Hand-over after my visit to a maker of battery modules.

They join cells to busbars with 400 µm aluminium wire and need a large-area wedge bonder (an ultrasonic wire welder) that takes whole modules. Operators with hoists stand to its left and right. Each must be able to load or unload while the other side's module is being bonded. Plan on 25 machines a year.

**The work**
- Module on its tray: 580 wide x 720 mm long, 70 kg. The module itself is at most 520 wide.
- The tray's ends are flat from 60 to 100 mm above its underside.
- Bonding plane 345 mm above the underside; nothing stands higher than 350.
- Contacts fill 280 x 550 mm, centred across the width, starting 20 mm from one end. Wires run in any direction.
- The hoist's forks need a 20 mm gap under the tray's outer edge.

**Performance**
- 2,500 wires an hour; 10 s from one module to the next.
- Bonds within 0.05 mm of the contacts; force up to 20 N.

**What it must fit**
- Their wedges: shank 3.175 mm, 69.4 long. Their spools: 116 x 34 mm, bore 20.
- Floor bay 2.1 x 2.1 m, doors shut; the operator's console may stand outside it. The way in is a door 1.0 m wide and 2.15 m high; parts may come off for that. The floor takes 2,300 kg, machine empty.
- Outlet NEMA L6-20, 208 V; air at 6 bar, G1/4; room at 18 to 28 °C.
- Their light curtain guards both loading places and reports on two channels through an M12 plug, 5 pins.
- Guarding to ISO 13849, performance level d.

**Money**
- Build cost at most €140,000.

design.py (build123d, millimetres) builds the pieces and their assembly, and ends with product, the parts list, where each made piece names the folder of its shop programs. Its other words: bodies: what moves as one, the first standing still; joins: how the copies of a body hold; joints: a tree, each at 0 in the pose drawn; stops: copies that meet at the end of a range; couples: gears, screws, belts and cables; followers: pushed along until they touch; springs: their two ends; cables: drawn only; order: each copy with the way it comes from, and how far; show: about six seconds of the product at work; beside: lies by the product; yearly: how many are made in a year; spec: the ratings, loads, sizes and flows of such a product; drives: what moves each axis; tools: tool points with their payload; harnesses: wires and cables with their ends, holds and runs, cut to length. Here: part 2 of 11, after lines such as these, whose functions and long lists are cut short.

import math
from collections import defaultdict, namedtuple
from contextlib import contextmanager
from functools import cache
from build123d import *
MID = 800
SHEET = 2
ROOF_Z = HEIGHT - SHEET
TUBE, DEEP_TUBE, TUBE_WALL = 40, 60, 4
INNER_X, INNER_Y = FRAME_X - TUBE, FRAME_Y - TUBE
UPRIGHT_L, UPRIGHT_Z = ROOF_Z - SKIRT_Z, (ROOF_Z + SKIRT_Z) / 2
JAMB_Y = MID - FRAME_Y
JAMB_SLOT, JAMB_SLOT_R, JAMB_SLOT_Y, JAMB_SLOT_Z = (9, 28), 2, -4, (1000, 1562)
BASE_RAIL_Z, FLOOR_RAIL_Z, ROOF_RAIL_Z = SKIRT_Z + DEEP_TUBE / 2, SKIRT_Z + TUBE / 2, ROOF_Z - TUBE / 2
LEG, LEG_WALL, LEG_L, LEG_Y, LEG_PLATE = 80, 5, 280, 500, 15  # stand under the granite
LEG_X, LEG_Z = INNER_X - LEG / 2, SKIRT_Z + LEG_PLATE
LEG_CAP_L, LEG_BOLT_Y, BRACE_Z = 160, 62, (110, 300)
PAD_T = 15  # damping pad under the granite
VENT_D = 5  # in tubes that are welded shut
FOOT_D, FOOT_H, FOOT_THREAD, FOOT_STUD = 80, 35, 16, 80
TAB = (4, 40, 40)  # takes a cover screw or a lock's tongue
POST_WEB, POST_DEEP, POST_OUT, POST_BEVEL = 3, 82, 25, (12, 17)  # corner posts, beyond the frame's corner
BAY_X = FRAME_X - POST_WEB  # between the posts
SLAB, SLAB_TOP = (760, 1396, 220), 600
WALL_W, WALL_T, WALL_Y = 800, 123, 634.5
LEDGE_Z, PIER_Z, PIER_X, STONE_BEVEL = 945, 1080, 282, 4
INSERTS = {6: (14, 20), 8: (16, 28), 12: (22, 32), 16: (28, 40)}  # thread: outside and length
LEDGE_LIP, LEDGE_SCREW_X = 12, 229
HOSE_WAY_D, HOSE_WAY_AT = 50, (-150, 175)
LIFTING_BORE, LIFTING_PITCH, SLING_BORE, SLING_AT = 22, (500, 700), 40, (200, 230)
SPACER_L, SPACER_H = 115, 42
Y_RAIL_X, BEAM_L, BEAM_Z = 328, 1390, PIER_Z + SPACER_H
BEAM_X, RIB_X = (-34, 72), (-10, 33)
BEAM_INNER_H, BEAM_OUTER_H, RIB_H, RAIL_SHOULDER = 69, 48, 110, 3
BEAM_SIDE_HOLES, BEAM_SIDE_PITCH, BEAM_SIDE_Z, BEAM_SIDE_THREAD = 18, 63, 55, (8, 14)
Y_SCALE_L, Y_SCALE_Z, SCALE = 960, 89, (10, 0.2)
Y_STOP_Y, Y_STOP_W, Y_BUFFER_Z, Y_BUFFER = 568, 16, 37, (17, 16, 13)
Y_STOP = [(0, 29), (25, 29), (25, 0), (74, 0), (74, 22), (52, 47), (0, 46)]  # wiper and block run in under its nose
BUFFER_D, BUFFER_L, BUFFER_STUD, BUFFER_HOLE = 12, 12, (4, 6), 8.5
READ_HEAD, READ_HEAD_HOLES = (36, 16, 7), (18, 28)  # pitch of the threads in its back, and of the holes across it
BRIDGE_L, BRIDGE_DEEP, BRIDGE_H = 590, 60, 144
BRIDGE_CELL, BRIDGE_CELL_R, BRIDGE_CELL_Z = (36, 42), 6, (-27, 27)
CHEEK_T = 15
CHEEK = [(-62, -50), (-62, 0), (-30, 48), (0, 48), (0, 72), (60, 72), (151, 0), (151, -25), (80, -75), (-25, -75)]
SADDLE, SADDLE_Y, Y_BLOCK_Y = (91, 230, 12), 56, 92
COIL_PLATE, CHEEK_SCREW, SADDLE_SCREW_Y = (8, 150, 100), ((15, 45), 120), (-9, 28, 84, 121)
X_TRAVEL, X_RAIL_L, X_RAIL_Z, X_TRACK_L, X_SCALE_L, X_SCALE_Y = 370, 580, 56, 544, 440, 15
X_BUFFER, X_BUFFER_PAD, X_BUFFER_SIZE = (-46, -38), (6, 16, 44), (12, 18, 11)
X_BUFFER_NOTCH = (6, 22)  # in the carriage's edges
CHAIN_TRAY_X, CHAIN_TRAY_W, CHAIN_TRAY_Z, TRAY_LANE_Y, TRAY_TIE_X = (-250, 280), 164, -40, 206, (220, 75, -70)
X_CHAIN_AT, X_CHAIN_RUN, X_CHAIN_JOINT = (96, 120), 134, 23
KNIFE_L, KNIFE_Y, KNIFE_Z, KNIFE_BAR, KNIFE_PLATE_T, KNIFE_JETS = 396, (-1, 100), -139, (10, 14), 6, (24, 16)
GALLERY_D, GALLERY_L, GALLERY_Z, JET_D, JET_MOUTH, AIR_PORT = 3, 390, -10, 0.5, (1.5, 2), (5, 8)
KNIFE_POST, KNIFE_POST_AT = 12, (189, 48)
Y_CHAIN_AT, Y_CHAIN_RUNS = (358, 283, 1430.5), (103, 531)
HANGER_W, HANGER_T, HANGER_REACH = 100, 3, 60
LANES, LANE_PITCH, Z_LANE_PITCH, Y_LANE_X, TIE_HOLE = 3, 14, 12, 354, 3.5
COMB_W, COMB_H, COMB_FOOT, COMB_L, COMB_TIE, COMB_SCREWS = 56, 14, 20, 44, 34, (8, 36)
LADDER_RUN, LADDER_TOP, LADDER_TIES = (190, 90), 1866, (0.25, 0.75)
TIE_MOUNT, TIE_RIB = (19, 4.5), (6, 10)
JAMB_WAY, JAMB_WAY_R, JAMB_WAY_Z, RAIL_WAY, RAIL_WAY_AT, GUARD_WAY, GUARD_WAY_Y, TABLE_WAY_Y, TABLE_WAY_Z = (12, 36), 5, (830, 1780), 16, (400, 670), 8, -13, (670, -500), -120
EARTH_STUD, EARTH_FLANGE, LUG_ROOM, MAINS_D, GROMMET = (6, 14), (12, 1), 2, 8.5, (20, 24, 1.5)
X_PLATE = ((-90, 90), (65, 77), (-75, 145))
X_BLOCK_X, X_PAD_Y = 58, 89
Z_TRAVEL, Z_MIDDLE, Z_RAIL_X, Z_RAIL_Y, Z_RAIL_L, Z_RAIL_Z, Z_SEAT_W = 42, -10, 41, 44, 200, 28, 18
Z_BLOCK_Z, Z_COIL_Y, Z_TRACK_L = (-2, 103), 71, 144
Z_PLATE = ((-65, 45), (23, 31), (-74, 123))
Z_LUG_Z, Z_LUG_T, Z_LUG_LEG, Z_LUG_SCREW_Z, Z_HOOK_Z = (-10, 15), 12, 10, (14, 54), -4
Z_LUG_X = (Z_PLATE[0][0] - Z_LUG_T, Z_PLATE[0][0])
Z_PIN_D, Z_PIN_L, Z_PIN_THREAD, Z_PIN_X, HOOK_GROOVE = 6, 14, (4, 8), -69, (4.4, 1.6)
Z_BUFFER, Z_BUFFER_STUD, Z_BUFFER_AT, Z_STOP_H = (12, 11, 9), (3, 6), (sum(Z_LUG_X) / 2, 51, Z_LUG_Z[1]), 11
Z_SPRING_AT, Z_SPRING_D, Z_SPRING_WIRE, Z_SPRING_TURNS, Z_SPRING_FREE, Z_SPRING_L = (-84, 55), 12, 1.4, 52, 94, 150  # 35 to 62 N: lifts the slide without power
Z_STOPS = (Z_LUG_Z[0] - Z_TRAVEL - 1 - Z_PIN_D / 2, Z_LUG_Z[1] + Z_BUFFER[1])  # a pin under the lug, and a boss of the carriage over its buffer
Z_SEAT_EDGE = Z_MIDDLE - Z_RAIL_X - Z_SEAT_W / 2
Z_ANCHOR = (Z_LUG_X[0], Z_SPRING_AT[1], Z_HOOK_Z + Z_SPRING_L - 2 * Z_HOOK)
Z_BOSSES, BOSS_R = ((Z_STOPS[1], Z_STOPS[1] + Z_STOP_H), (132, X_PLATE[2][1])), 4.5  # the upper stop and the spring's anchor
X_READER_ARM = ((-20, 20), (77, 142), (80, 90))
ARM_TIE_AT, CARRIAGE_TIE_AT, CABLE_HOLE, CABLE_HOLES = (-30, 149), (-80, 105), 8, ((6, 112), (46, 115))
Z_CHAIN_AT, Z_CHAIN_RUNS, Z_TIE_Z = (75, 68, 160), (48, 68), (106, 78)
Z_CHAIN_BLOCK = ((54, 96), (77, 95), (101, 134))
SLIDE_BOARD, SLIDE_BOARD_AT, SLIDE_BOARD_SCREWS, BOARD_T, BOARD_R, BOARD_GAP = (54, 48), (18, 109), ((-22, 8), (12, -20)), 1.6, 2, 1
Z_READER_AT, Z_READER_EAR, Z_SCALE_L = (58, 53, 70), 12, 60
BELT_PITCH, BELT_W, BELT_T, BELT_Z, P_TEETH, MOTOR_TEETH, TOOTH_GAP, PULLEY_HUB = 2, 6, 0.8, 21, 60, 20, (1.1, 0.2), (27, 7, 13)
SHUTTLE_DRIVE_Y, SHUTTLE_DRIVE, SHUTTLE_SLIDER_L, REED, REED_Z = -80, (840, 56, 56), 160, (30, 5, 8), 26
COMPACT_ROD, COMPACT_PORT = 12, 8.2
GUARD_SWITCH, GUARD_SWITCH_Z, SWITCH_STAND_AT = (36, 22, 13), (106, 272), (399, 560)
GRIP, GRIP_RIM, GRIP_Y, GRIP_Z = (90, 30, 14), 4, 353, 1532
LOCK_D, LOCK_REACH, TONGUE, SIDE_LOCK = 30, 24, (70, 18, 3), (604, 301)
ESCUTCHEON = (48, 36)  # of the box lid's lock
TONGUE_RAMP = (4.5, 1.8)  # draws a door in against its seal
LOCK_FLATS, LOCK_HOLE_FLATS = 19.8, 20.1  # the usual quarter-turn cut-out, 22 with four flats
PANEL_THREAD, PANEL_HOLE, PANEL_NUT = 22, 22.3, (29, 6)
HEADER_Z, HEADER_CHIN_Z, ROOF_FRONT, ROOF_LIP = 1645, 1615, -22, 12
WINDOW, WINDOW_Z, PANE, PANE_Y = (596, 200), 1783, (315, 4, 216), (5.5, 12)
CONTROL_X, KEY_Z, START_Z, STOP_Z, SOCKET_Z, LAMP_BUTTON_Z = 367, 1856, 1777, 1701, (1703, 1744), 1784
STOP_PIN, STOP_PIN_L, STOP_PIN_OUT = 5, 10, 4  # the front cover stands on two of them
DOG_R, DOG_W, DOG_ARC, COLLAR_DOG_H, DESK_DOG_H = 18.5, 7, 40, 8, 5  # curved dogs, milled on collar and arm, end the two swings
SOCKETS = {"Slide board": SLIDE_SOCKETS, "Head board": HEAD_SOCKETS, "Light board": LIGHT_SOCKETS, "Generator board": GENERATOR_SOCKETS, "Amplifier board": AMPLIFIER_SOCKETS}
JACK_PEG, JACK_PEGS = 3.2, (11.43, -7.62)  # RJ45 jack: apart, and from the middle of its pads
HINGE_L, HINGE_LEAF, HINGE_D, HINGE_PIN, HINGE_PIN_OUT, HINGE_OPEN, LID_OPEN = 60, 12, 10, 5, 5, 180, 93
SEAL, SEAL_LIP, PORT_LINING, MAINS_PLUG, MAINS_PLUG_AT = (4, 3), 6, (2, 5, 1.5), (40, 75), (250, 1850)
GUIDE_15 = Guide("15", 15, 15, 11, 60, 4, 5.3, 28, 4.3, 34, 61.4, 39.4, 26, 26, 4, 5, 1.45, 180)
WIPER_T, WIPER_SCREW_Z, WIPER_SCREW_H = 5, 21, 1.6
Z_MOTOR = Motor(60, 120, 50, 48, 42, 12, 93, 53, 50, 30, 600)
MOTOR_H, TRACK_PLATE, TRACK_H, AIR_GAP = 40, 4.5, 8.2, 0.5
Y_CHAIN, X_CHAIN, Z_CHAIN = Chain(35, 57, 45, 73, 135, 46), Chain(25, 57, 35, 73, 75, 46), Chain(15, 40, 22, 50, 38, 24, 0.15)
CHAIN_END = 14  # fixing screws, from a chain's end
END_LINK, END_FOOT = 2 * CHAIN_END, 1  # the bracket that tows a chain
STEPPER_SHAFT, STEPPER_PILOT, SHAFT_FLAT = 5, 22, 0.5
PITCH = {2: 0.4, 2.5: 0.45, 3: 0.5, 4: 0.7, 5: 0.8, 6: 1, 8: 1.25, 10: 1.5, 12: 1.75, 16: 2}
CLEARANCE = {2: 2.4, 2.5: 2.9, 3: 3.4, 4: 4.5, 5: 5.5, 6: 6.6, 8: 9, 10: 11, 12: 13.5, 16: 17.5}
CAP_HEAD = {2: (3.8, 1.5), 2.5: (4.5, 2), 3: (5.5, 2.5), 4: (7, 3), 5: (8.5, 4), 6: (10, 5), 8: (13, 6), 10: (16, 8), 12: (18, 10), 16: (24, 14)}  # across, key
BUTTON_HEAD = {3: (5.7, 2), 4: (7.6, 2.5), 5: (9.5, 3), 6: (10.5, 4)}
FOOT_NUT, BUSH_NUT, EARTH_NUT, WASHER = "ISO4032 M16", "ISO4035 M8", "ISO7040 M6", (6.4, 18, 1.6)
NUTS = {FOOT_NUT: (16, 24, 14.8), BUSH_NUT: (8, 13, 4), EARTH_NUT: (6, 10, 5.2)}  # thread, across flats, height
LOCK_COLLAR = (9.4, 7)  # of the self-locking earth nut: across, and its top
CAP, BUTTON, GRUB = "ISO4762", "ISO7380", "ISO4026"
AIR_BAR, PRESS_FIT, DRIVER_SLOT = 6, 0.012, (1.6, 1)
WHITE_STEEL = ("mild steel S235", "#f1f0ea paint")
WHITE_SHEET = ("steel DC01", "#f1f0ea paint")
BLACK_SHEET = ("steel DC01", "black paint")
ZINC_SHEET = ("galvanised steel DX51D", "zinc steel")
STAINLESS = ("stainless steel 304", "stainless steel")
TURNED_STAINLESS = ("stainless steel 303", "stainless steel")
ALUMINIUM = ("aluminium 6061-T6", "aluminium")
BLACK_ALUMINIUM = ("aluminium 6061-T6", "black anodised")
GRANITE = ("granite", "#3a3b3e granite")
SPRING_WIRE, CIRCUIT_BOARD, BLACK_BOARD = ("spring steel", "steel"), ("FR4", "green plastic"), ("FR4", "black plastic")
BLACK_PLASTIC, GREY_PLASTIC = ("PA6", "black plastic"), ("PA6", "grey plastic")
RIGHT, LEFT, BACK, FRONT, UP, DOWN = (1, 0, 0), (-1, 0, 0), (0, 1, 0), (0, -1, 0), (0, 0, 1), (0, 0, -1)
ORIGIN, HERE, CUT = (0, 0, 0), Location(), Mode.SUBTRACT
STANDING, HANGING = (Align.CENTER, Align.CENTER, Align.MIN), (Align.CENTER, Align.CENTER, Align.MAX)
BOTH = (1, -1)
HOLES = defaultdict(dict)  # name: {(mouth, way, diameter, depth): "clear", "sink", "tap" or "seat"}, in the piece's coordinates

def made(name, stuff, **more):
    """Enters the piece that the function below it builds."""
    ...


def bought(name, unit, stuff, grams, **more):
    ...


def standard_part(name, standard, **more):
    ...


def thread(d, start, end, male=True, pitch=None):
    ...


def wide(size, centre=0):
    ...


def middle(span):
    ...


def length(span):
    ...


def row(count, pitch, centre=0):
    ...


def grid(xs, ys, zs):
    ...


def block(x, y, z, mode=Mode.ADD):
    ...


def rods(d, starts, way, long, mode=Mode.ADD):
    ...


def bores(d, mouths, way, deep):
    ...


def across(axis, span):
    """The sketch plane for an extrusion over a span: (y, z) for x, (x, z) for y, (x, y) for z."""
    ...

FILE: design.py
def anticlockwise(points):
    area = sum(a[0] * b[1] - a[1] * b[0] for a, b in zip(points, [*points[1:], points[0]]))
    return points if area > 0 else points[::-1]


def prism(axis, span, points, mode=Mode.ADD):
    with BuildSketch(across(axis, span)) as outline:
        Polygon(*anticlockwise(points), align=None)
    extrude(outline.sketch, amount=length(span), mode=mode)


def pads(axis, span, size, radius, centres=((0, 0),), mode=Mode.ADD):
    """Rectangles with round corners, raised or pocketed."""
    with BuildSketch(across(axis, span)) as outline:
        with Locations(*centres):
            RectangleRounded(*size, radius)
    extrude(outline.sketch, amount=length(span), mode=mode)


def turned(points, mode=Mode.ADD):
    """A profile of (radius, z) revolved about z."""
    with BuildSketch(Plane.XZ) as profile:
        Polygon(*anticlockwise(points), align=None)
    revolve(profile.sketch, Axis.Z, mode=mode)


def stepped(*steps, bore=0):
    """A turned piece from (diameter, from z, to z), in rising order."""
    turned([(bore / 2, steps[0][1]), *[(d / 2, z) for d, *ends in steps for z in ends], (bore / 2, steps[-1][2])])


def threaded_end(d, long):
    """The steps of a thread and its relief, under a shoulder at z = 0."""
    relief = round(2.5 * PITCH[d], 1)
    return (d, -long, -relief), (round(d - 1.4 * PITCH[d], 1), -relief, 0)


def folded(axis, span, points, t=SHEET, radius=None):
    """Sheet along a middle line, bent with an inside radius of one thickness unless another is given."""
    with BuildSketch(across(axis, span)) as section:
        with BuildLine():
            FilletPolyline(*points, radius=(radius or t) + t / 2)
        trace(line_width=t)
    extrude(section.sketch, amount=length(span), dir=across(axis, span).z_dir)


def pan(w, h, deep, t=SHEET):
    """A sheet on z = 0 with four flanges folded up."""
    for axis, size, other in (("y", w, h), ("x", h, w)):
        edge = (size - t) / 2
        folded(axis, wide(other - 4 * t), [(-edge, deep), (-edge, t / 2), (edge, t / 2), (edge, deep)], t)
    for s in BOTH:  # the flanges run on past the corner reliefs and close the corners
        block((s * (w / 2 - t), s * w / 2), wide(h), (3 * t, deep))
        block(wide(w - 2 * t - 0.4), (s * (h / 2 - t), s * h / 2), (3 * t, deep))


def box_tube(axis, long, w=TUBE, h=TUBE, wall=TUBE_WALL):
    with BuildSketch(across(axis, wide(long))) as section:
        RectangleRounded(w, h, wall)
        Rectangle(w - 2 * wall, h - 2 * wall, mode=CUT)
    extrude(section.sketch, amount=long)


def stop_arc(centre, span, angles, w=DOG_W, mode=Mode.ADD):
    """A dog round a pivot, or the groove in which it limits a swing."""
    with BuildSketch(across("z", span)) as arc:
        with BuildLine(mode=Mode.PRIVATE):
            path = CenterArc(centre, DOG_R, angles[0], length(angles))
        SlotArc(path.edge(), w)
    extrude(arc.sketch, amount=length(span), dir=UP, mode=mode)


def swept(dog, swing):
    """The angles of the groove in a piece that swings over a dog."""
    return dog[0] - swing[1], dog[1] - swing[0]


def screw_holes(name):
    """The clearance holes, counterbores, tapped holes and insert seats that the fastenings give this piece."""
    for kind in ("sink", "seat", "clear", "tap"):
        tools = [Solid.make_cylinder(d / 2, deep, Plane(mouth, z_dir=way)) for (mouth, way, d, deep), k in HOLES[name].items() if k == kind]
        if tools:
            add(tools, mode=CUT)


def round_corners(part, axis, radius, *corners):
    """Fillets the edges along an axis that stand at the corners: (y, z) for x, (x, z) for y, (x, y) for z."""
    k = "xyz".index(axis)
    edges = part.edges().filter_by((Axis.X, Axis.Y, Axis.Z)[k])
    fillet([edge for edge in edges if any(math.dist([v for n, v in enumerate(edge.center()) if n != k], at) < 0.01 for at in corners)], radius)


def tie_ribs(face, tip, z):
    """One rib for each bundle of the Z chain, with a hole across for its tie."""
    for x in row(LANES, Z_LANE_PITCH, Z_CHAIN_AT[0]):
        block(wide(TIE_RIB[0], x), (face, tip), wide(TIE_RIB[1], z))
        bores(TIE_HOLE, [(x - TIE_RIB[0] / 2, middle((face, tip)), z)], RIGHT, TIE_RIB[0])


def coil_spring(size):
    with BuildPart() as spring:
        stepped((size.outer, 0, size.fitted), bore=size.outer - 2 * size.wire)
    return spring.part


def bare_board(name, size):
    with BuildPart() as board:
        pads("z", (0, BOARD_T), size, BOARD_R)
        for x, y, _, kind in SOCKETS[name].values():
            if kind == "bus":
                bores(JACK_PEG, grid(wide(JACK_PEGS[0], x), y + JACK_PEGS[1], 0), UP, BOARD_T)
        screw_holes(name)
    return board.part


def mirrored(part):
    with BuildPart() as other:
        add(mirror(part, about=Plane.YZ, mode=Mode.PRIVATE))
    return other.part


# ---------------------------------------------------------------- Standard parts and bought units

@cache
def make_screw(standard, d, long):
    head, key = {CAP: CAP_HEAD, BUTTON: BUTTON_HEAD}.get(standard, {d: (d, d / 2)})[d]
    top = {CAP: d, BUTTON: 0.55 * d, GRUB: 0}[standard]
    crown = {CAP: [(head / 2, 0), (head / 2, top)], BUTTON: [(head / 2, 0), (0.46 * head, 0.4 * top), (0.24 * head, top)], GRUB: []}[standard]
    with BuildPart() as screw:
        turned([(0, -long), (d / 2, -long), (d / 2, 0), *crown, (0, top)])
        with BuildSketch(Plane.XY.offset(top)):
            RegularPolygon(key / 2, 6, major_radius=False)
        extrude(amount=-0.45 * d, mode=CUT)
    return screw.part


@cache
def make_nut(standard):
    d, flats, high = NUTS[standard]
    with BuildPart() as nut:
        with BuildSketch():
            RegularPolygon(flats / 2, 6, major_radius=False)
            Circle(d / 2, mode=CUT)
        extrude(amount=high)
        if standard == EARTH_NUT:
            stepped((LOCK_COLLAR[0], high, LOCK_COLLAR[1]), bore=d)
    return nut.part


@standard_part("Stop pin", f"ISO2338 {STOP_PIN}x{STOP_PIN_L}")
def make_stop_pin():
    with BuildPart() as pin:
        stepped((STOP_PIN, 0, STOP_PIN_L))
    return pin.part


def guide_section(size, long, play, mode=Mode.ADD):
    w, n, h = size.rail_w / 2 + play, size.waist / 2 + play, size.rail_h
    half = [(w, -play), (w, 0.45 * h), (n, 0.58 * h), (n, 0.68 * h), (w, 0.8 * h), (w, 0.95 * h + play), (w - 0.05 * h, h + play)]
    prism("x", wide(long), half + [(-y, z) for y, z in half[::-1]], mode)


def rail_stations(size, long):
    return row(int((long - 12) // size.pitch) + 1, size.pitch)


@cache
def make_rail(size, long):
    """Profile rail along x, on z = 0."""
    with BuildPart() as rail:
        guide_section(size, long, 0)
        with Locations(*grid(rail_stations(size, long), 0, size.rail_h)):
            CounterBoreHole(size.screw / 2 + 0.25, CAP_HEAD[size.screw][0] / 2 + 0.25, size.sink, size.rail_h)
    return rail.part


@cache
def make_plain_rail(name, size, long):
    """Tapped from below."""
    with BuildPart() as rail:
        guide_section(size, long, 0)
        screw_holes(name)
    return rail.part


@cache
def make_guide_block(size, wiper=False):
    """The wiper, with its grease store, is on the outer end, toward +x."""
    with BuildPart() as carriage:
        block(wide(size.steel), wide(size.wide), (size.gap, size.height))
        block(wide(size.long), wide(size.wide - 1), (size.gap, size.height - 0.6))  # end caps
        if wiper:
            end, (head, key) = size.long / 2 + WIPER_T, BUTTON_HEAD[3]
            block((size.long / 2, end), wide(size.wide - 2), (size.gap, size.height - 1))
            rods(head, [(end, 0, WIPER_SCREW_Z)], RIGHT, WIPER_SCREW_H)
            bores(key, [(end, 0, WIPER_SCREW_Z)], RIGHT, WIPER_SCREW_H)
        guide_section(size, size.long + 2 * WIPER_T, 0.15, CUT)
        bores(size.thread, grid(wide(size.along), wide(size.across), size.height), DOWN, size.deep)
        screw_holes(f"Guide block {size.rail_w}")
    return carriage.part


@cache
def make_track(motor, long):
    with BuildPart() as track:
        Box(long, motor.track_w, TRACK_PLATE, align=STANDING)
        bores(CLEARANCE[4], grid(row(long // motor.pitch, motor.pitch), wide(motor.rows), 0), UP, TRACK_PLATE)
        with Locations(*grid(row(long // motor.pole, motor.pole), 0, TRACK_PLATE)):
            Box(motor.pole - 1.5, motor.rows - 10, TRACK_H - TRACK_PLATE, align=STANDING)  # magnets
    return track.part


@cache
def make_coil(motor):
    with BuildPart() as coil:
        block(wide(motor.coil_l), wide(motor.coil_w), (TRACK_H + AIR_GAP, MOTOR_H))
        chamfer(coil.edges().filter_by(Axis.Z), 2)
        bores(4, grid(wide(motor.along), wide(motor.across), MOTOR_H), DOWN, 8)
    return coil.part


@cache
def make_scale(long):
    with BuildPart() as tape:
        Box(long, *SCALE, align=STANDING)
    return tape.part


@bought("Read head", "optical encoder read head, 0.1 micron, 5 V", ("zinc", "dark grey paint"), 12)
def make_read_head():
    with BuildPart() as head:
        Box(*READ_HEAD, align=STANDING)
        screw_holes("Read head")
    return head.part


@bought("Tie mount", "self-adhesive cable tie mount 19 x 19", BLACK_PLASTIC, 1)
def make_tie_mount():
    side, high = TIE_MOUNT
    with BuildPart() as mount:
        pads("z", (0, 1.5), (side, side), 2)
        block(wide(9), wide(6), (1.5, high))
        block(wide(5), wide(6), (1.5, high - 1.2), CUT)
    return mount.part


@bought("Board spacer", "nylon spacer washer 3.2 x 6 x 1", ("PA6", "white plastic"), 0.1)
def make_board_spacer():
    with BuildPart() as spacer:
        stepped((6, 0, BOARD_GAP), bore=3.2)
    return spacer.part


@cache
def make_chain(name, size, lower, upper):
    """Drag chain: the loop's centre is the origin, the loop lies toward +x, and the two runs go to -x."""
    bend = round(math.pi * size.radius / size.pitch)

    def links(phase):
        straight = [Pos(-size.pitch * (k + phase), 0, s * size.radius) for s, run in ((-1, lower), (1, upper)) for k in range(int((run - CHAIN_END) // size.pitch))]
        return straight + [Rot(0, 180 * (k + phase) / bend, 0) * Pos(0, 0, size.radius) for k in range(not phase, bend)]

    with BuildPart() as chain:
        for high, broad, mode in ((size.high, size.wide, Mode.ADD), (size.inner_h, size.inner_w, CUT)):
            with BuildSketch(Plane.XZ):
                with BuildLine():
                    Line((-lower, -size.radius), (0, -size.radius))
                    CenterArc((0, 0), size.radius, -90, 180)
                    Line((0, size.radius), (-upper, size.radius))
                trace(line_width=high)
            extrude(amount=broad / 2, both=True, mode=mode)
        with Locations(*links(0.5)):  # windows between the cross bars
            Box(size.window * size.pitch, size.inner_w, 1.2 * size.high, mode=CUT)
        with Locations(*[link * Pos(0, 0, size.high / 2) for link in links(0)]):  # recess in each cross bar
            Box((1 - size.window) * size.pitch / 2, 0.7 * size.inner_w, 2, mode=CUT)
        with Locations(*[link * Pos(0, y, 0) for link in links(0) for y in wide(size.wide)]):  # joints and pins of the links
            Box(1.5, 2, 1.2 * size.high, mode=CUT)
            Cylinder(0.15 * size.high, 3, rotation=(90, 0, 0), mode=CUT)
        screw_holes(name)
    return chain.part


@cache
def make_towed_chain(name, size, runs, towed):
    """Up to the end bracket of its lower run (0) or its upper run (1)."""
    with BuildPart() as links:
        add(make_chain(name, size, *runs))
        block((-runs[towed], END_LINK - runs[towed]), wide(size.wide), wide(size.high, wide(2 * size.radius)[towed]), CUT)
    return links.part


@cache
def make_chain_end(name, size, tongue=0):
    """The last link, on its seat at z = 0; the cables leave at x = 0. A tongue goes under the tie comb's screws."""
    with BuildPart() as link:
        block((0, END_LINK), wide(size.wide), (0, END_FOOT + size.high))
        block((0, END_LINK), wide(size.inner_w), wide(size.inner_h, END_FOOT + size.high / 2), CUT)
        if tongue:
            block((-tongue, 0), wide(size.wide), (0, SHEET))
        screw_holes(name)
    return link.part


@cache
def make_x_chain(name, keep):
    """The links below a joint of the loop lie in the tray; those above it go with the carriage."""
    with BuildPart() as links:
        add(make_chain(name, X_CHAIN, X_CHAIN_RUN, X_CHAIN_RUN))
        split(bisect_by=Plane.XY.offset(X_CHAIN_JOINT), keep=keep)
    return links.part


@cache
def make_stepper(size):
    with BuildPart() as case:
        Box(size.side, size.side, size.long, align=HANGING)
        chamfer(case.edges().filter_by(Axis.Z), size.side / 20)
        Cylinder(STEPPER_PILOT / 2, 2, align=STANDING)
        bores(STEPPER_SHAFT + 0.06, [(0, 0, 2)], DOWN, size.long - 2)
        bores(size.thread, grid(wide(size.holes), wide(size.holes), 0), DOWN, size.deep)
    return case.part


@cache
def make_motor_shaft(d, inside, outside):
    with BuildPart() as shaft:
        stepped((d, -inside, outside))
        block((d / 2 - 0.5, d), wide(d), (5, outside), CUT)  # flat for a set screw
    return shaft.part


@cache
def make_compact_cylinder(size):
    """The rod's face lies on z = 0, the body below it."""
    side, long = size.side, size.long
    with BuildPart() as body:
        pads("z", (-long, 0), (side, side), 6)
        with Locations((0, 0, -long / 2)):
            with PolarLocations(side / 2, 3, 90, 270):
                Box(8, 12, long, mode=CUT)  # sensor grooves
        if size.reed:  # closed while the rod is in
            block(wide(REED[2]), (-side / 2, REED[1] - side / 2), (-long, REED[0] - long))
        bores(COMPACT_ROD + 0.1, [ORIGIN], DOWN, long - 8)
        bores(CLEARANCE[5], grid(wide(size.holes), wide(size.holes), 0), DOWN, long)
        rods(12, grid(side / 2, 0, (-COMPACT_PORT, COMPACT_PORT - long)), RIGHT, 14)  # push-in fittings
    return body.part


@cache
def make_piston_rod(name, long, proud):
    with BuildPart() as rod:
        stepped((COMPACT_ROD, 8 - long, proud))
        screw_holes(name)
    return rod.part


@bought("Buffer", "rubber buffer 12 x 12, stud M4", ("rubber NBR", "black rubber"), 3, threads=[thread(BUFFER_STUD[0], ORIGIN, (0, 0, -BUFFER_STUD[1]))])
def make_buffer():
    with BuildPart() as buffer:
        stepped((BUFFER_STUD[0], -BUFFER_STUD[1], 0), (BUFFER_D, 0, BUFFER_L))
        fillet(buffer.edges().sort_by(Axis.Z)[-1], 1.5)
    return buffer.part


def damper(size, stud):
    d, long, tip = size
    with BuildPart() as buffer:
        turned([(0, 0), (d / 2, 0), (d / 2, long / 2), (tip / 2, long), (0, long)])
        stepped((stud[0], -stud[1], 0))
    return buffer.part


@bought("Y buffer", "elastomer profile damper 17 x 16, stroke 7, 6 J, stud M4", ("TPE", "black plastic"), 5, threads=[thread(BUFFER_STUD[0], ORIGIN, (0, 0, -BUFFER_STUD[1]))])
def make_y_buffer():
    """Two of them take the 10 J of the coasting bridge."""
    return damper(Y_BUFFER, BUFFER_STUD)


@bought("X buffer", "polyurethane stop buffer 12 x 18, 92 Shore A, stroke 7, 6 J, stud M4", ("TPU", "black plastic"), 4, threads=[thread(BUFFER_STUD[0], ORIGIN, (0, 0, -BUFFER_STUD[1]))])
def make_x_buffer():
    """Takes the 4.9 J of the coasting carriage."""
    return damper(X_BUFFER_SIZE, BUFFER_STUD)


@bought("Z buffer", "elastomer profile damper 12 x 11, stroke 5, 2 J, stud M3", ("TPE", "black plastic"), 2, threads=[thread(Z_BUFFER_STUD[0], ORIGIN, (0, 0, -Z_BUFFER_STUD[1]))])
def make_z_buffer():
    """Takes the 0.6 J with which the spring throws the slide up when its torque is cut"""
    return damper(Z_BUFFER, Z_BUFFER_STUD)


@cache
def make_insert(d):
    outside, long = INSERTS[d]
    with BuildPart() as insert:
        stepped((outside - 0.2, -long, 0))
        bores(d, [ORIGIN], DOWN, long - 2)
    return insert.part


@bought("Panel nut", "fixing ring M22 x 1.5", GREY_PLASTIC, 4, threads=[thread(PANEL_THREAD, ORIGIN, (0, 0, -PANEL_NUT[1]), False, 1.5)])
def make_panel_nut():
    with BuildPart() as nut:
        stepped((PANEL_NUT[0], -PANEL_NUT[1], 0), bore=PANEL_THREAD)
    return nut.part


BARREL = [thread(PANEL_THREAD, (0, 0, -0.5), (0, 0, -13), True, 1.5)]


def panel_body(collar_d, collar_h, deep, bore=0):
    """A 22 mm panel unit: the collar stands on the panel's face at z = 0."""
    stepped((PANEL_THREAD - 3, -deep, -13), (PANEL_THREAD, -13, 0), (collar_d, 0, collar_h))
    if bore:
        bores(bore, [(0, 0, collar_h)], DOWN, collar_h + 12)


LOCK = "quarter-turn lock, double bit insert, grip 24"


def lock_holes(axis, centres):
    """The flats keep a lock's body from turning with its key."""
    with BuildSketch(across(axis, (0, SHEET))) as holes:
        with BuildSketch(mode=Mode.PRIVATE) as hole:
            Circle(PANEL_HOLE / 2)
            Rectangle(LOCK_HOLE_FLATS, LOCK_HOLE_FLATS, mode=Mode.INTERSECT)
        with Locations(*centres):
            add(hole.sketch)
    extrude(holes.sketch, amount=SHEET, mode=CUT)


@bought("Lock body", LOCK, ("zinc", "black paint"), 40, threads=BARREL)
def make_lock_body():
    with BuildPart() as lock:
        panel_body(LOCK_D, 4, LOCK_REACH - 0.2)
        chamfer(lock.edges().sort_by(Axis.Z)[-1], 2)
        with BuildSketch() as flats:
            Circle(LOCK_D / 2)
            Rectangle(LOCK_FLATS, LOCK_FLATS, mode=CUT)
        extrude(flats.sketch, amount=-LOCK_REACH, mode=CUT)
        bores(15, [(0, 0, 4)], DOWN, 8)
        bores(8.1, [ORIGIN], DOWN, LOCK_REACH)
    return lock.part


@bought("Box lock body", LOCK, ("zinc", "#dcdcd4 paint"), 55, threads=BARREL)
def make_box_lock_body():
    with BuildPart() as lock:
        pads("z", (0, 3), ESCUTCHEON, 3)
        bores(PANEL_THREAD, [ORIGIN], UP, 3)
        add(make_lock_body())
    return lock.part


@bought("Lock tongue", LOCK, ("steel", "zinc steel"), 35)
def make_lock_tongue():
    with BuildPart() as tongue:
        pads("z", (-LOCK_REACH - TONGUE[2], -LOCK_REACH), (TONGUE[0] + 10, TONGUE[1]), 5, [(TONGUE[0] / 2 - 5, 0)])
        for s in BOTH:
            edge = s * TONGUE[1] / 2
            prism("x", wide(2 * TONGUE[0]), [(edge, -LOCK_REACH), (edge - s * TONGUE_RAMP[0], -LOCK_REACH), (edge, -LOCK_REACH - TONGUE_RAMP[1])], CUT)
        stepped((8, -LOCK_REACH, -4), (5, -4, 2))
    return tongue.part


@bought("Recessed grip", "snap-in recessed grip 90 x 30", ("ABS", "black plastic"), 18)
def make_recessed_grip():
    with BuildPart() as grip:
        pads("z", (0, 2), (GRIP[0] + 2 * GRIP_RIM, GRIP[1] + 2 * GRIP_RIM), 3)
        block(wide(GRIP[0] - 0.2), wide(GRIP[1] - 0.2), (-GRIP[2], 0))
        for s in BOTH:  # barbs behind the sheet
            prism("x", wide(40), [(s * (GRIP[1] / 2 - 0.2), -SHEET), (s * (GRIP[1] / 2 + 0.5), -SHEET), (s * (GRIP[1] / 2 - 0.2), -SHEET - 5)])
        block(wide(GRIP[0] - 3), wide(GRIP[1] - 3), (1.5 - GRIP[2], 2), CUT)
    return grip.part


@bought("Guard switch", "fail-safe inductive guard switch, range 20, 24 V, 2 channels", ("PBT-GF30", "yellow plastic"), 40)
def make_guard_switch():
    with BuildPart() as switch:
        pads("z", (0, GUARD_SWITCH[2]), GUARD_SWITCH[:2], 2)
        screw_holes("Guard switch")
    return switch.part


@bought("Cable gland", "cable gland M22 x 1.5, for cable 7 to 12", GREY_PLASTIC, 12, threads=BARREL)
def make_cable_gland():
    with BuildPart() as gland:
        stepped((PANEL_THREAD, -13, 0), (PANEL_THREAD + 2, 0, 22))
        fillet(gland.edges().sort_by(Axis.Z)[-1], 5)
        with BuildSketch(Plane.XY, Plane.XY.offset(9)):
            RegularPolygon(13.5, 6, major_radius=False)
        extrude(amount=5)
        bores(MAINS_D, [(0, 0, -13)], UP, 40)
    return gland.part


@bought("Grommet", "rubber grommet, hole 20, bore 16, wall 4", ("rubber EPDM", "black rubber"), 3)
def make_grommet():
    """The wall lies under z = 0."""
    hole, rim, lip = GROMMET
    with BuildPart() as grommet:
        stepped((rim, -TUBE_WALL - lip, -TUBE_WALL), (hole, -TUBE_WALL, 0), (rim, 0, lip), bore=RAIL_WAY)
    return grommet.part


@bought("Earth stud", "flanged weld stud M6 x 14 for earthing", ("mild steel S235", "copper"), 4, threads=[thread(EARTH_STUD[0], (0, 0, EARTH_FLANGE[1]), (0, 0, EARTH_STUD[1]))])
def make_earth_stud():
    with BuildPart() as stud:
        stepped((EARTH_FLANGE[0], 0, EARTH_FLANGE[1]), (EARTH_STUD[0], EARTH_FLANGE[1], EARTH_STUD[1]))
    return stud.part


@bought("Wide washer", "large plain washer 6.4 x 18 x 1.6", ("steel", "zinc steel"), 3)
def make_wide_washer():
    with BuildPart() as washer:
        stepped((WASHER[1], 0, WASHER[2]), bore=WASHER[0])
    return washer.part


HINGE, HINGE_STEEL = "weld-on lift-off hinge 60 x 34, 180 degrees", ("mild steel S235", "#dcdcd4 paint")


def hinge_half(side, knuckle):
    """The pin runs along y, half a knuckle above the face z = 0."""
    r = HINGE_D / 2
    block((side * (r + 0.3), side * (r + HINGE_LEAF)), wide(HINGE_L), (0, r))
    block((side * r / 3, side * HINGE_D), knuckle, (0, r))
    rods(HINGE_D - 0.4, [(0, knuckle[0], r)], BACK, length(knuckle))


@bought("Hinge leaf", f"pin half of a {HINGE}", HINGE_STEEL, 55)
def make_hinge_leaf():
    with BuildPart() as leaf:
        hinge_half(-1, (-HINGE_L / 2, 0))
        rods(HINGE_PIN, [(0, 0, HINGE_D / 2)], BACK, HINGE_L / 2)
    return leaf.part


@bought("Hinge flap", f"eye half of a {HINGE}", HINGE_STEEL, 42)
def make_hinge_flap():
    with BuildPart() as flap:
        hinge_half(1, (0.05, HINGE_L / 2 - HINGE_PIN_OUT - 0.1))
        bores(HINGE_PIN + 0.1, [(0, 0, HINGE_D / 2)], BACK, HINGE_L / 2)
    return flap.part


@bought("Hinge clip", f"push-on retaining clip for a {HINGE_PIN} mm pin", ("spring steel", "zinc steel"), 0.3)
def make_hinge_clip():
    with BuildPart() as clip:
        stepped((HINGE_D - 1, 0, 1), bore=HINGE_PIN)
    return clip.part


def edge_seal(w, h):
    """On the edge of a door's flanges, z = 0, with a lip inside them; a third of its height is squeezed."""
    broad, high = SEAL
    with BuildPart() as seal:
        block(wide(w), wide(h), (0, high))
        block(wide(w - 2 * SHEET), wide(h - 2 * SHEET), (-SEAL_LIP, 0))
        block(wide(w - 2 * broad), wide(h - 2 * broad), (-SEAL_LIP, high), CUT)
    return seal.part


# ---------------------------------------------------------------- Welded frame

@made("Foot plate", WHITE_STEEL, threads=[thread(FOOT_THREAD, ORIGIN, (0, 0, LEG_PLATE), False)])
def make_foot_plate():
    with BuildPart() as plate:
        pads("z", (0, LEG_PLATE), (LEG, LEG), LEG_WALL)
        bores(FOOT_THREAD, [ORIGIN], UP, LEG_PLATE)
    return plate.part


@made("Leg", WHITE_STEEL)
def make_leg():
    with BuildPart() as leg:
        box_tube("z", LEG_L, LEG, LEG, LEG_WALL)
        bores(VENT_D, [(0, -LEG / 2, 0)], BACK, LEG_WALL)
    return leg.part


@made("Leg cap", WHITE_STEEL)
def make_leg_cap():
    with BuildPart() as cap:
        pads("z", (0, LEG_PLATE), (LEG, LEG_CAP_L), LEG_WALL)
        screw_holes("Leg cap")
    return cap.part


@made("Leg brace", WHITE_STEEL)
def make_leg_brace():
    with BuildPart() as brace:
        box_tube("x", 2 * LEG_X - LEG, DEEP_TUBE, DEEP_TUBE)
        screw_holes("Leg brace")
    return brace.part


@made("Leg tie", WHITE_STEEL)
def make_leg_tie():
    with BuildPart() as tie:
        box_tube("y", 2 * LEG_Y - LEG, DEEP_TUBE, DEEP_TUBE)
        bores(VENT_D, [(0, 0, -DEEP_TUBE / 2)], UP, TUBE_WALL)
    return tie.part


def side_rail(name, high):
    with BuildPart() as rail:
        box_tube("y", 2 * INNER_Y, TUBE, high)
        screw_holes(name)
    return rail.part


def cross_rail(name):
    with BuildPart() as rail:
        box_tube("x", 2 * INNER_X)
        screw_holes(name)
    return rail.part


@made("Base rail", WHITE_STEEL)
def make_base_rail():
    return side_rail("Base rail", DEEP_TUBE)


@made("Lower table rail", WHITE_STEEL)
def make_lower_table_rail():
    return side_rail("Lower table rail", DEEP_TUBE)


@made("Upper table rail", WHITE_STEEL)
def make_upper_table_rail():
    return side_rail("Upper table rail", TUBE)


@made("Roof rail", WHITE_STEEL)
def make_roof_rail():
    return side_rail("Roof rail", TUBE)


@made("Cross rail", WHITE_STEEL)
def make_cross_rail():
    return cross_rail("Cross rail")


@made("Floor rail", WHITE_STEEL)
def make_floor_rail():
    return cross_rail("Floor rail")


@made("Sill rail", WHITE_STEEL)
def make_sill_rail():
    return cross_rail("Sill rail")


@made("Lintel", WHITE_STEEL)
def make_lintel():
    return cross_rail("Lintel")


def jamb(name, side):
    inner_wall = sorted((-side * TUBE / 2, side * (TUBE_WALL - TUBE / 2)))
    with BuildPart() as tube:
        box_tube("z", UPRIGHT_L)
        pads("x", inner_wall, JAMB_SLOT, JAMB_SLOT_R, [(JAMB_SLOT_Y, z - UPRIGHT_Z) for z in JAMB_SLOT_Z], CUT)
        pads("x", inner_wall, JAMB_WAY, JAMB_WAY_R, [(0, JAMB_WAY_Z[0] - UPRIGHT_Z)], CUT)  # cables run up inside
        pads("y", (TUBE / 2 - TUBE_WALL, TUBE / 2), JAMB_WAY, JAMB_WAY_R, [(0, JAMB_WAY_Z[1] - UPRIGHT_Z)], CUT)
        screw_holes(name)
    return tube.part


@made("Right jamb", WHITE_STEEL)
def make_right_jamb():
    return jamb("Right jamb", 1)


@made("Left jamb", WHITE_STEEL)
def make_left_jamb():
    return jamb("Left jamb", -1)


@made("Right rear upright", WHITE_STEEL)
def make_right_rear_upright():
    with BuildPart() as upright:
        box_tube("z", UPRIGHT_L)
        screw_holes("Right rear upright")
    return upright.part


@made("Left rear upright", WHITE_STEEL)
def make_left_rear_upright():
    return mirrored(make_right_rear_upright())


@made("Panel tab", WHITE_STEEL)
def make_panel_tab():
    with BuildPart() as tab:
        Box(*TAB)
        screw_holes("Panel tab")
    return tab.part


@made("Lock keep", WHITE_STEEL)
def make_lock_keep():
    with BuildPart() as keep:
        Box(*TAB)
    return keep.part


@made("Post web", WHITE_STEEL)
def make_post_web():
    """From the frame's corner, the post reaches out to +x and forward to -y."""
    with BuildPart() as web:
        block((-POST_WEB, 0), (SHEET - POST_DEEP, 0), wide(UPRIGHT_L))
    return web.part


@made("Right post web", WHITE_STEEL)
def make_right_post_web():
    with BuildPart() as web:
        add(make_post_web())
        screw_holes("Right post web")
    return web.part


@made("Left post web", WHITE_STEEL)
def make_left_post_web():
    with BuildPart() as web:
        add(make_post_web())
        screw_holes("Left post web")
    return web.part


def post_outline(inset):
    front, out = inset - POST_DEEP, POST_OUT - inset
    return [(-POST_WEB, front), (out - POST_BEVEL[0], front), (out, front + POST_BEVEL[1]), (out, -5 - inset), (0, -5 - inset)]


@made("Post shell", WHITE_SHEET)
def make_post_shell():
    with BuildPart() as shell:
        folded("z", wide(UPRIGHT_L), post_outline(SHEET / 2))
    return shell.part


@made("Post cap", WHITE_SHEET)
def make_post_cap():
    with BuildPart() as cap:
        prism("z", wide(SHEET), [*post_outline(0)[:-1], (-POST_WEB, -5)])
    return cap.part


@made("Header", WHITE_SHEET)
def make_header():
    """The origin is the middle of the window, on the face."""
    top, face = ROOF_Z - SHEET / 2 - WINDOW_Z, SHEET / 2
    with BuildPart() as header:
        folded("x", wide(2 * BAY_X), [(JAMB_Y - 0.5, HEADER_CHIN_Z - WINDOW_Z), (face, HEADER_Z - WINDOW_Z), (face, top), (JAMB_Y, top)])
        pads("y", (0, SHEET), WINDOW, 3, mode=CUT)
        bores(PANEL_HOLE, grid(CONTROL_X, 0, [z - WINDOW_Z for z in (KEY_Z, START_Z, STOP_Z)]), BACK, SHEET)
        bores(PANEL_HOLE, grid(-CONTROL_X, 0, [z - WINDOW_Z for z in SOCKET_Z]), BACK, SHEET)
        bores(8.2, [(-CONTROL_X, 0, LAMP_BUTTON_Z - WINDOW_Z)], BACK, SHEET)
    return header.part


@bought("Levelling foot", "rigid steel machine foot M16, plate 80, 1500 kg", ("steel", "zinc steel"), 320, threads=[thread(FOOT_THREAD, (0, 0, FOOT_H), (0, 0, FOOT_H + FOOT_STUD))])
def make_levelling_foot():
    with BuildPart() as foot:
        turned([(0, 0), (FOOT_D / 2, 0), (FOOT_D / 2, 5), (14, FOOT_H - 9), (0, FOOT_H - 9)])
        with BuildSketch(Plane.XY.offset(FOOT_H)):
            RegularPolygon(12, 6, major_radius=False)
        extrude(amount=-9)
        rods(FOOT_THREAD, [(0, 0, FOOT_H)], UP, FOOT_STUD)
    return foot.part


# ---------------------------------------------------------------- Granite and Y axis

@made("Damping pad", ("rubber NBR", "black rubber"))
def make_damping_pad():
    with BuildPart() as pad:
        pads("z", (0, PAD_T), (LEG - 10, LEG_CAP_L), 5)
        screw_holes("Damping pad")
    return pad.part


@made("Granite slab", GRANITE)
def make_granite_slab():
    with BuildPart() as slab:
        Box(*SLAB, align=HANGING)
        chamfer(slab.edges().filter_by(Axis.Y), STONE_BEVEL)
        bores(LIFTING_BORE, grid(*map(wide, LIFTING_PITCH), 0), DOWN, SLAB[2])  # M20 eye rods, with nuts below, lower it into the frame
        bores(HOSE_WAY_D, [(*HOSE_WAY_AT, 0)], DOWN, SLAB[2])
        screw_holes("Granite slab")
    return slab.part


@made("Granite wall", GRANITE)
def make_granite_wall():
    with BuildPart() as wall:
        Box(WALL_W, WALL_T, PIER_Z - SLAB_TOP, align=STANDING)
        block(wide(2 * PIER_X), wide(WALL_T), (LEDGE_Z - SLAB_TOP, PIER_Z), CUT)
        chamfer(wall.edges().filter_by(Axis.Y).group_by(Axis.Z)[-1], STONE_BEVEL)
        bores(SLING_BORE, grid(wide(2 * SLING_AT[0]), -WALL_T / 2, SLING_AT[1]), BACK, WALL_T)  # for slings
        screw_holes("Granite wall")
    return wall.part


@made("Pier spacer", BLACK_ALUMINIUM)
def make_pier_spacer():
    with BuildPart() as spacer:
        block(BEAM_X, wide(SPACER_L), wide(SPACER_H))
        screw_holes("Pier spacer")
    return spacer.part

RAIL_EDGE = GUIDE_15.rail_w / 2
BEAM_SECTION = [(BEAM_X[0], 0), (BEAM_X[1], 0), (BEAM_X[1], BEAM_OUTER_H), (RIB_X[1], BEAM_OUTER_H), (RIB_X[1], RIB_H + RAIL_SHOULDER), (RAIL_EDGE, RIB_H + RAIL_SHOULDER),
                (RAIL_EDGE, RIB_H), (RIB_X[0], RIB_H), (RIB_X[0], BEAM_INNER_H), (BEAM_X[0] + 3, BEAM_INNER_H), (BEAM_X[0], BEAM_INNER_H - 3)]


@made("Y beam", ("steel C45", "nickel"))
def make_y_beam():
    with BuildPart() as beam:
        prism("y", wide(BEAM_L), BEAM_SECTION)
        bores(BEAM_SIDE_THREAD[0], grid(BEAM_X[0], row(BEAM_SIDE_HOLES, BEAM_SIDE_PITCH), BEAM_SIDE_Z), RIGHT, BEAM_SIDE_THREAD[1])  # for fixtures and lifting eyes
        screw_holes("Y beam")
    return beam.part


@made("Y stop", BLACK_ALUMINIUM)
def make_y_stop():
    with BuildPart() as stop:
        prism("x", wide(Y_STOP_W - 2), Y_STOP)
        round_corners(stop, "x", 5, Y_STOP[1])
        bores(BUFFER_STUD[0], [(0, 0, Y_BUFFER_Z)], BACK, BUFFER_HOLE)
        screw_holes("Y stop")
    return stop.part


@made("Y saddle", BLACK_ALUMINIUM)
def make_y_saddle():
    with BuildPart() as saddle:
        block((0, SADDLE[0]), wide(SADDLE[1]), (0, SADDLE[2]))
        for s in BOTH:
            prism("z", (0, SADDLE[2]), [(42, s * SADDLE[1] / 2), (SADDLE[0], s * SADDLE[1] / 2), (SADDLE[0], s * COIL_PLATE[1] / 2)], CUT)
        screw_holes("Y saddle")
    return saddle.part


@made("Y coil plate", ALUMINIUM)
def make_y_coil_plate():
    with BuildPart() as plate:
        Box(*COIL_PLATE, align=(Align.MIN, Align.CENTER, Align.MAX))
        screw_holes("Y coil plate")
    return plate.part


Y_CHAIN_TOP, Y_CHAIN_FIXED = Y_CHAIN_AT[2] + Y_CHAIN.radius + Y_CHAIN.high / 2, Y_CHAIN_AT[1] + Y_CHAIN_RUNS[1]
HANGER_LINE = [(-HANGER_T / 2, ROOF_RAIL_Z + 14 - Y_CHAIN_TOP), (-HANGER_T / 2, HANGER_T / 2), (-HANGER_REACH, HANGER_T / 2)]
LADDER_END, LADDER_LOW = MID + INNER_Y - SHEET / 2, Y_CHAIN_TOP - SHEET / 2
LADDER_LINE = [(Y_CHAIN_FIXED + 2, LADDER_LOW), (Y_CHAIN_FIXED + LADDER_RUN[0], LADDER_LOW), (LADDER_END - LADDER_RUN[1], LADDER_TOP), (LADDER_END, LADDER_TOP), (LADDER_END, ROOF_RAIL_Z + 12)]
COMB_LINE = [(0, SHEET / 2), (COMB_FOOT, SHEET / 2), (COMB_FOOT, COMB_H - SHEET / 2), (COMB_L, COMB_H - SHEET / 2)]


@made("Chain hanger", ZINC_SHEET)
def make_chain_hanger():
    """From the roof rail's inner face, at the height of the chain's top."""
    with BuildPart() as hanger:
        folded("y", wide(HANGER_W), HANGER_LINE, HANGER_T)
        screw_holes("Chain hanger")
    return hanger.part


@made("Cable ladder", ZINC_SHEET)
def make_cable_ladder():
    """Carries the bundles from a Y chain up to the cabinet"""
    with BuildPart() as ladder:
        folded("x", wide(COMB_W), LADDER_LINE)
        screw_holes("Cable ladder")
    return ladder.part


@made("Tie comb", BLACK_SHEET)
def make_tie_comb():
    """Strain relief at a chain's end, which lies toward -x."""
    with BuildPart() as comb:
        folded("y", wide(COMB_W), COMB_LINE)
        screw_holes("Tie comb")
    return comb.part


LEDGE_LINE = [((SHEET - WALL_T) / 2, LEDGE_LIP), ((SHEET - WALL_T) / 2, SHEET / 2), (WALL_T / 2, SHEET / 2)]


@made("Ledge cover", STAINLESS)
def make_ledge_cover():
    with BuildPart() as cover:
        folded("x", wide(2 * PIER_X - 2), LEDGE_LINE)
        screw_holes("Ledge cover")
    return cover.part


@made("Sill strip", BLACK_SHEET)
def make_sill_strip():
    with BuildPart() as strip:
        Box(2 * INNER_X - 10, TUBE + 4, SHEET, align=STANDING)
        screw_holes("Sill strip")
    return strip.part


# ---------------------------------------------------------------- Bridge

@made("Bridge beam", ("aluminium 6061-T6", "dark grey anodised"))
def make_bridge_beam():
    with BuildPart() as beam:
        block(wide(BRIDGE_L), (0, BRIDGE_DEEP), wide(BRIDGE_H))
        pads("x", wide(BRIDGE_L), BRIDGE_CELL, BRIDGE_CELL_R, [(BRIDGE_DEEP / 2, z) for z in BRIDGE_CELL_Z], CUT)
        screw_holes("Bridge beam")
    return beam.part


@made("Right bridge cheek", BLACK_ALUMINIUM)
def make_right_bridge_cheek():
    with BuildPart() as cheek:
        prism("x", (0, CHEEK_T), CHEEK)
        round_corners(cheek, "x", 4.5, CHEEK[3])
        pads("x", (-X_BUFFER_PAD[0], 0), X_BUFFER_PAD[1:], 3, [(X_BUFFER[0], X_BUFFER[1] + 13)])
        bores(BUFFER_STUD[0], [(-X_BUFFER_PAD[0], *X_BUFFER)], RIGHT, BUFFER_HOLE)
        screw_holes("Right bridge cheek")
    return cheek.part


@made("Left bridge cheek", BLACK_ALUMINIUM)
def make_left_bridge_cheek():
    return mirrored(make_right_bridge_cheek())


TRAY_LINE = [(SHEET / 2, 40), (SHEET / 2, -SHEET / 2), (CHAIN_TRAY_W, -SHEET / 2), (CHAIN_TRAY_W, 16)]


@made("Chain tray", BLACK_SHEET)
def make_chain_tray():
    with BuildPart() as tray:
        folded("x", CHAIN_TRAY_X, TRAY_LINE)
        screw_holes("Chain tray")
    return tray.part


@made("Air knife plate", BLACK_ALUMINIUM)
def make_air_knife_plate():
    with BuildPart() as plate:
        block(wide(KNIFE_L), (KNIFE_Y[0] + KNIFE_BAR[0], KNIFE_Y[1]), (0, KNIFE_PLATE_T))
        screw_holes("Air knife plate")
    return plate.part


@made("Air knife", ALUMINIUM)
def make_air_knife():
    inlet, jets = (KNIFE_L / 2, 0, GALLERY_Z), grid(row(*KNIFE_JETS), -KNIFE_BAR[0] / 2, GALLERY_Z)
    with BuildPart() as bar:
        Box(KNIFE_L, *KNIFE_BAR, align=HANGING)
        bores(GALLERY_D, [inlet], LEFT, GALLERY_L)
        bores(AIR_PORT[0], [inlet], LEFT, AIR_PORT[1])  # M5, for a push-in fitting
        bores(JET_MOUTH[0], jets, BACK, JET_MOUTH[1])
        bores(JET_D, jets, BACK, KNIFE_BAR[0] / 2)
        screw_holes("Air knife")
    return bar.part


@made("Air knife post", BLACK_ALUMINIUM)
def make_air_knife_post():
    with BuildPart() as post:
        Box(KNIFE_POST, KNIFE_POST, -BRIDGE_H / 2 - KNIFE_Z - KNIFE_PLATE_T, align=HANGING)
        screw_holes("Air knife post")
    return post.part


# ---------------------------------------------------------------- X carriage and Z slide

Z_PINS = [((Z_PIN_X, X_PLATE[1][0], Z_STOPS[0]), BACK), (Z_ANCHOR, RIGHT)]
Z_RIB_TIPS = wide(2 * Z_CHAIN.radius - 8, Z_CHAIN_AT[1])[::-1]
Z_READER_SIDE, Z_READER_EARS = Z_READER_AT[0] - READ_HEAD[1] / 2, [wide(Z_READER_EAR, z) for z in wide(READ_HEAD_HOLES[1], Z_READER_AT[2])]


@made("X carriage", BLACK_ALUMINIUM, threads=[thread(Z_PIN_THREAD[0], at, Vector(at) + Vector(way) * length(X_PLATE[1]), False) for at, way in Z_PINS])
def make_x_carriage():
    x, y, z = X_PLATE
    with BuildPart() as carriage:
        block(x, y, z)
        fillet(carriage.edges().filter_by(Axis.Y), 8)
        for s in BOTH:
            block(wide(2 * X_BLOCK_X + GUIDE_15.steel), (y[1], X_PAD_Y), wide(GUIDE_15.wide, s * X_RAIL_Z))  # seats of the X blocks
            block(wide(Z_SEAT_W, Z_MIDDLE + s * Z_RAIL_X), (Z_RAIL_Y, y[0]), z)  # seats of the Z rails
        for root, tip, front, spans in ((Z_SEAT_EDGE, Z_LUG_X[0], Z_RAIL_Y, Z_BOSSES), (2 * Z_MIDDLE - Z_SEAT_EDGE, Z_READER_SIDE, Z_READER_AT[1] - READ_HEAD[2], Z_READER_EARS)):
            for span in spans:
                block((root, tip), (front, y[0]), span)
            round_corners(carriage, "y", BOSS_R, *[(root, end) for span in spans for end in span if end < z[1]])
        pads("y", y, (2 * X_BUFFER_NOTCH[0], X_BUFFER_NOTCH[1]), BOSS_R, [(edge, X_BUFFER[1]) for edge in x], CUT)
        block(wide(Z_MOTOR.coil_w + 3, Z_MIDDLE), (y[0], Z_COIL_Y), z, CUT)
        bores(CABLE_HOLE, [(at[0], y[0], at[1]) for at in CABLE_HOLES], BACK, length(y))
        for mouth, way in Z_PINS:
            bores(Z_PIN_THREAD[0], [mouth], way, length(y))
        screw_holes("X carriage")
    return carriage.part


@made("Z pin", TURNED_STAINLESS, threads=[thread(Z_PIN_THREAD[0], ORIGIN, (0, 0, -Z_PIN_THREAD[1]))])
def make_z_pin():
    """Anchors the Z spring, or keeps the slide on its rails while that spring is unhooked."""
    low, high = wide(HOOK_GROOVE[1], Z_LUG_X[0] - Z_SPRING_AT[0])
    with BuildPart() as pin:
        stepped(*threaded_end(*Z_PIN_THREAD), (Z_PIN_D, 0, Z_PIN_L))
        turned([(HOOK_GROOVE[0] / 2, low), (Z_PIN_D, low), (Z_PIN_D, high), (HOOK_GROOVE[0] / 2, high)], CUT)
        block(wide(DRIVER_SLOT[0]), wide(Z_PIN_D), (Z_PIN_L - DRIVER_SLOT[1], Z_PIN_L), CUT)
    return pin.part


@made("Z spring", SPRING_WIRE)
def make_z_spring():
    """As fitted, with both eyes round y."""
    r, t = Z_SPRING_D / 2, Z_SPRING_WIRE
    with BuildPart() as spring:
        stepped((Z_SPRING_D, r + t, Z_SPRING_L - r - t), bore=Z_SPRING_D - 2 * t)
        with BuildSketch(across("y", wide(t))) as eyes:
            with Locations((0, r - 0.2), (0, Z_SPRING_L - r + 0.2)):
                Circle(r - 0.2)
                Circle(r - 0.2 - t, mode=CUT)
        extrude(eyes.sketch, amount=t)
    return spring.part


@made("X reader arm", BLACK_ALUMINIUM)
def make_x_reader_arm():
    with BuildPart() as arm:
        block(*X_READER_ARM)
        screw_holes("X reader arm")
    return arm.part


@made("Z chain block", BLACK_ALUMINIUM)
def make_z_chain_block():
    with BuildPart() as seat:
        block(*Z_CHAIN_BLOCK)
        tie_ribs(Z_CHAIN_BLOCK[1][1], Z_RIB_TIPS[0], Z_TIE_Z[0])
        screw_holes("Z chain block")
    return seat.part


@made("Z slide", BLACK_ALUMINIUM)
def make_z_slide():
    with BuildPart() as slide:
        block(*Z_PLATE)
        pads("y", Z_PLATE[1], (90, BELT_W + 6), 3, [(Z_PLATE[0][1], BELT_Z + BELT_W / 2)], CUT)  # the belt passes here
        screw_holes("Z slide")
    return slide.part


@made("Z lug", BLACK_ALUMINIUM, threads=[thread(Z_PIN_THREAD[0], *grid(Z_LUG_X, Z_SPRING_AT[1], Z_HOOK_Z), False)])
def make_z_lug():
    front = Z_PLATE[1][0]
    with BuildPart() as lug:
        block(Z_LUG_X, (front, Z_SPRING_AT[1] + 6), Z_LUG_Z)
        block(Z_LUG_X, (front, front + Z_LUG_LEG), (Z_LUG_Z[1], Z_LUG_SCREW_Z[1] + 6))
        round_corners(lug, "x", 5, (front + Z_LUG_LEG, Z_LUG_Z[1]))
        bores(Z_PIN_THREAD[0], [(Z_LUG_X[1], Z_SPRING_AT[1], Z_HOOK_Z)], LEFT, Z_LUG_T)
        bores(Z_BUFFER_STUD[0], [Z_BUFFER_AT], DOWN, BUFFER_HOLE)
        screw_holes("Z lug")
    return lug.part
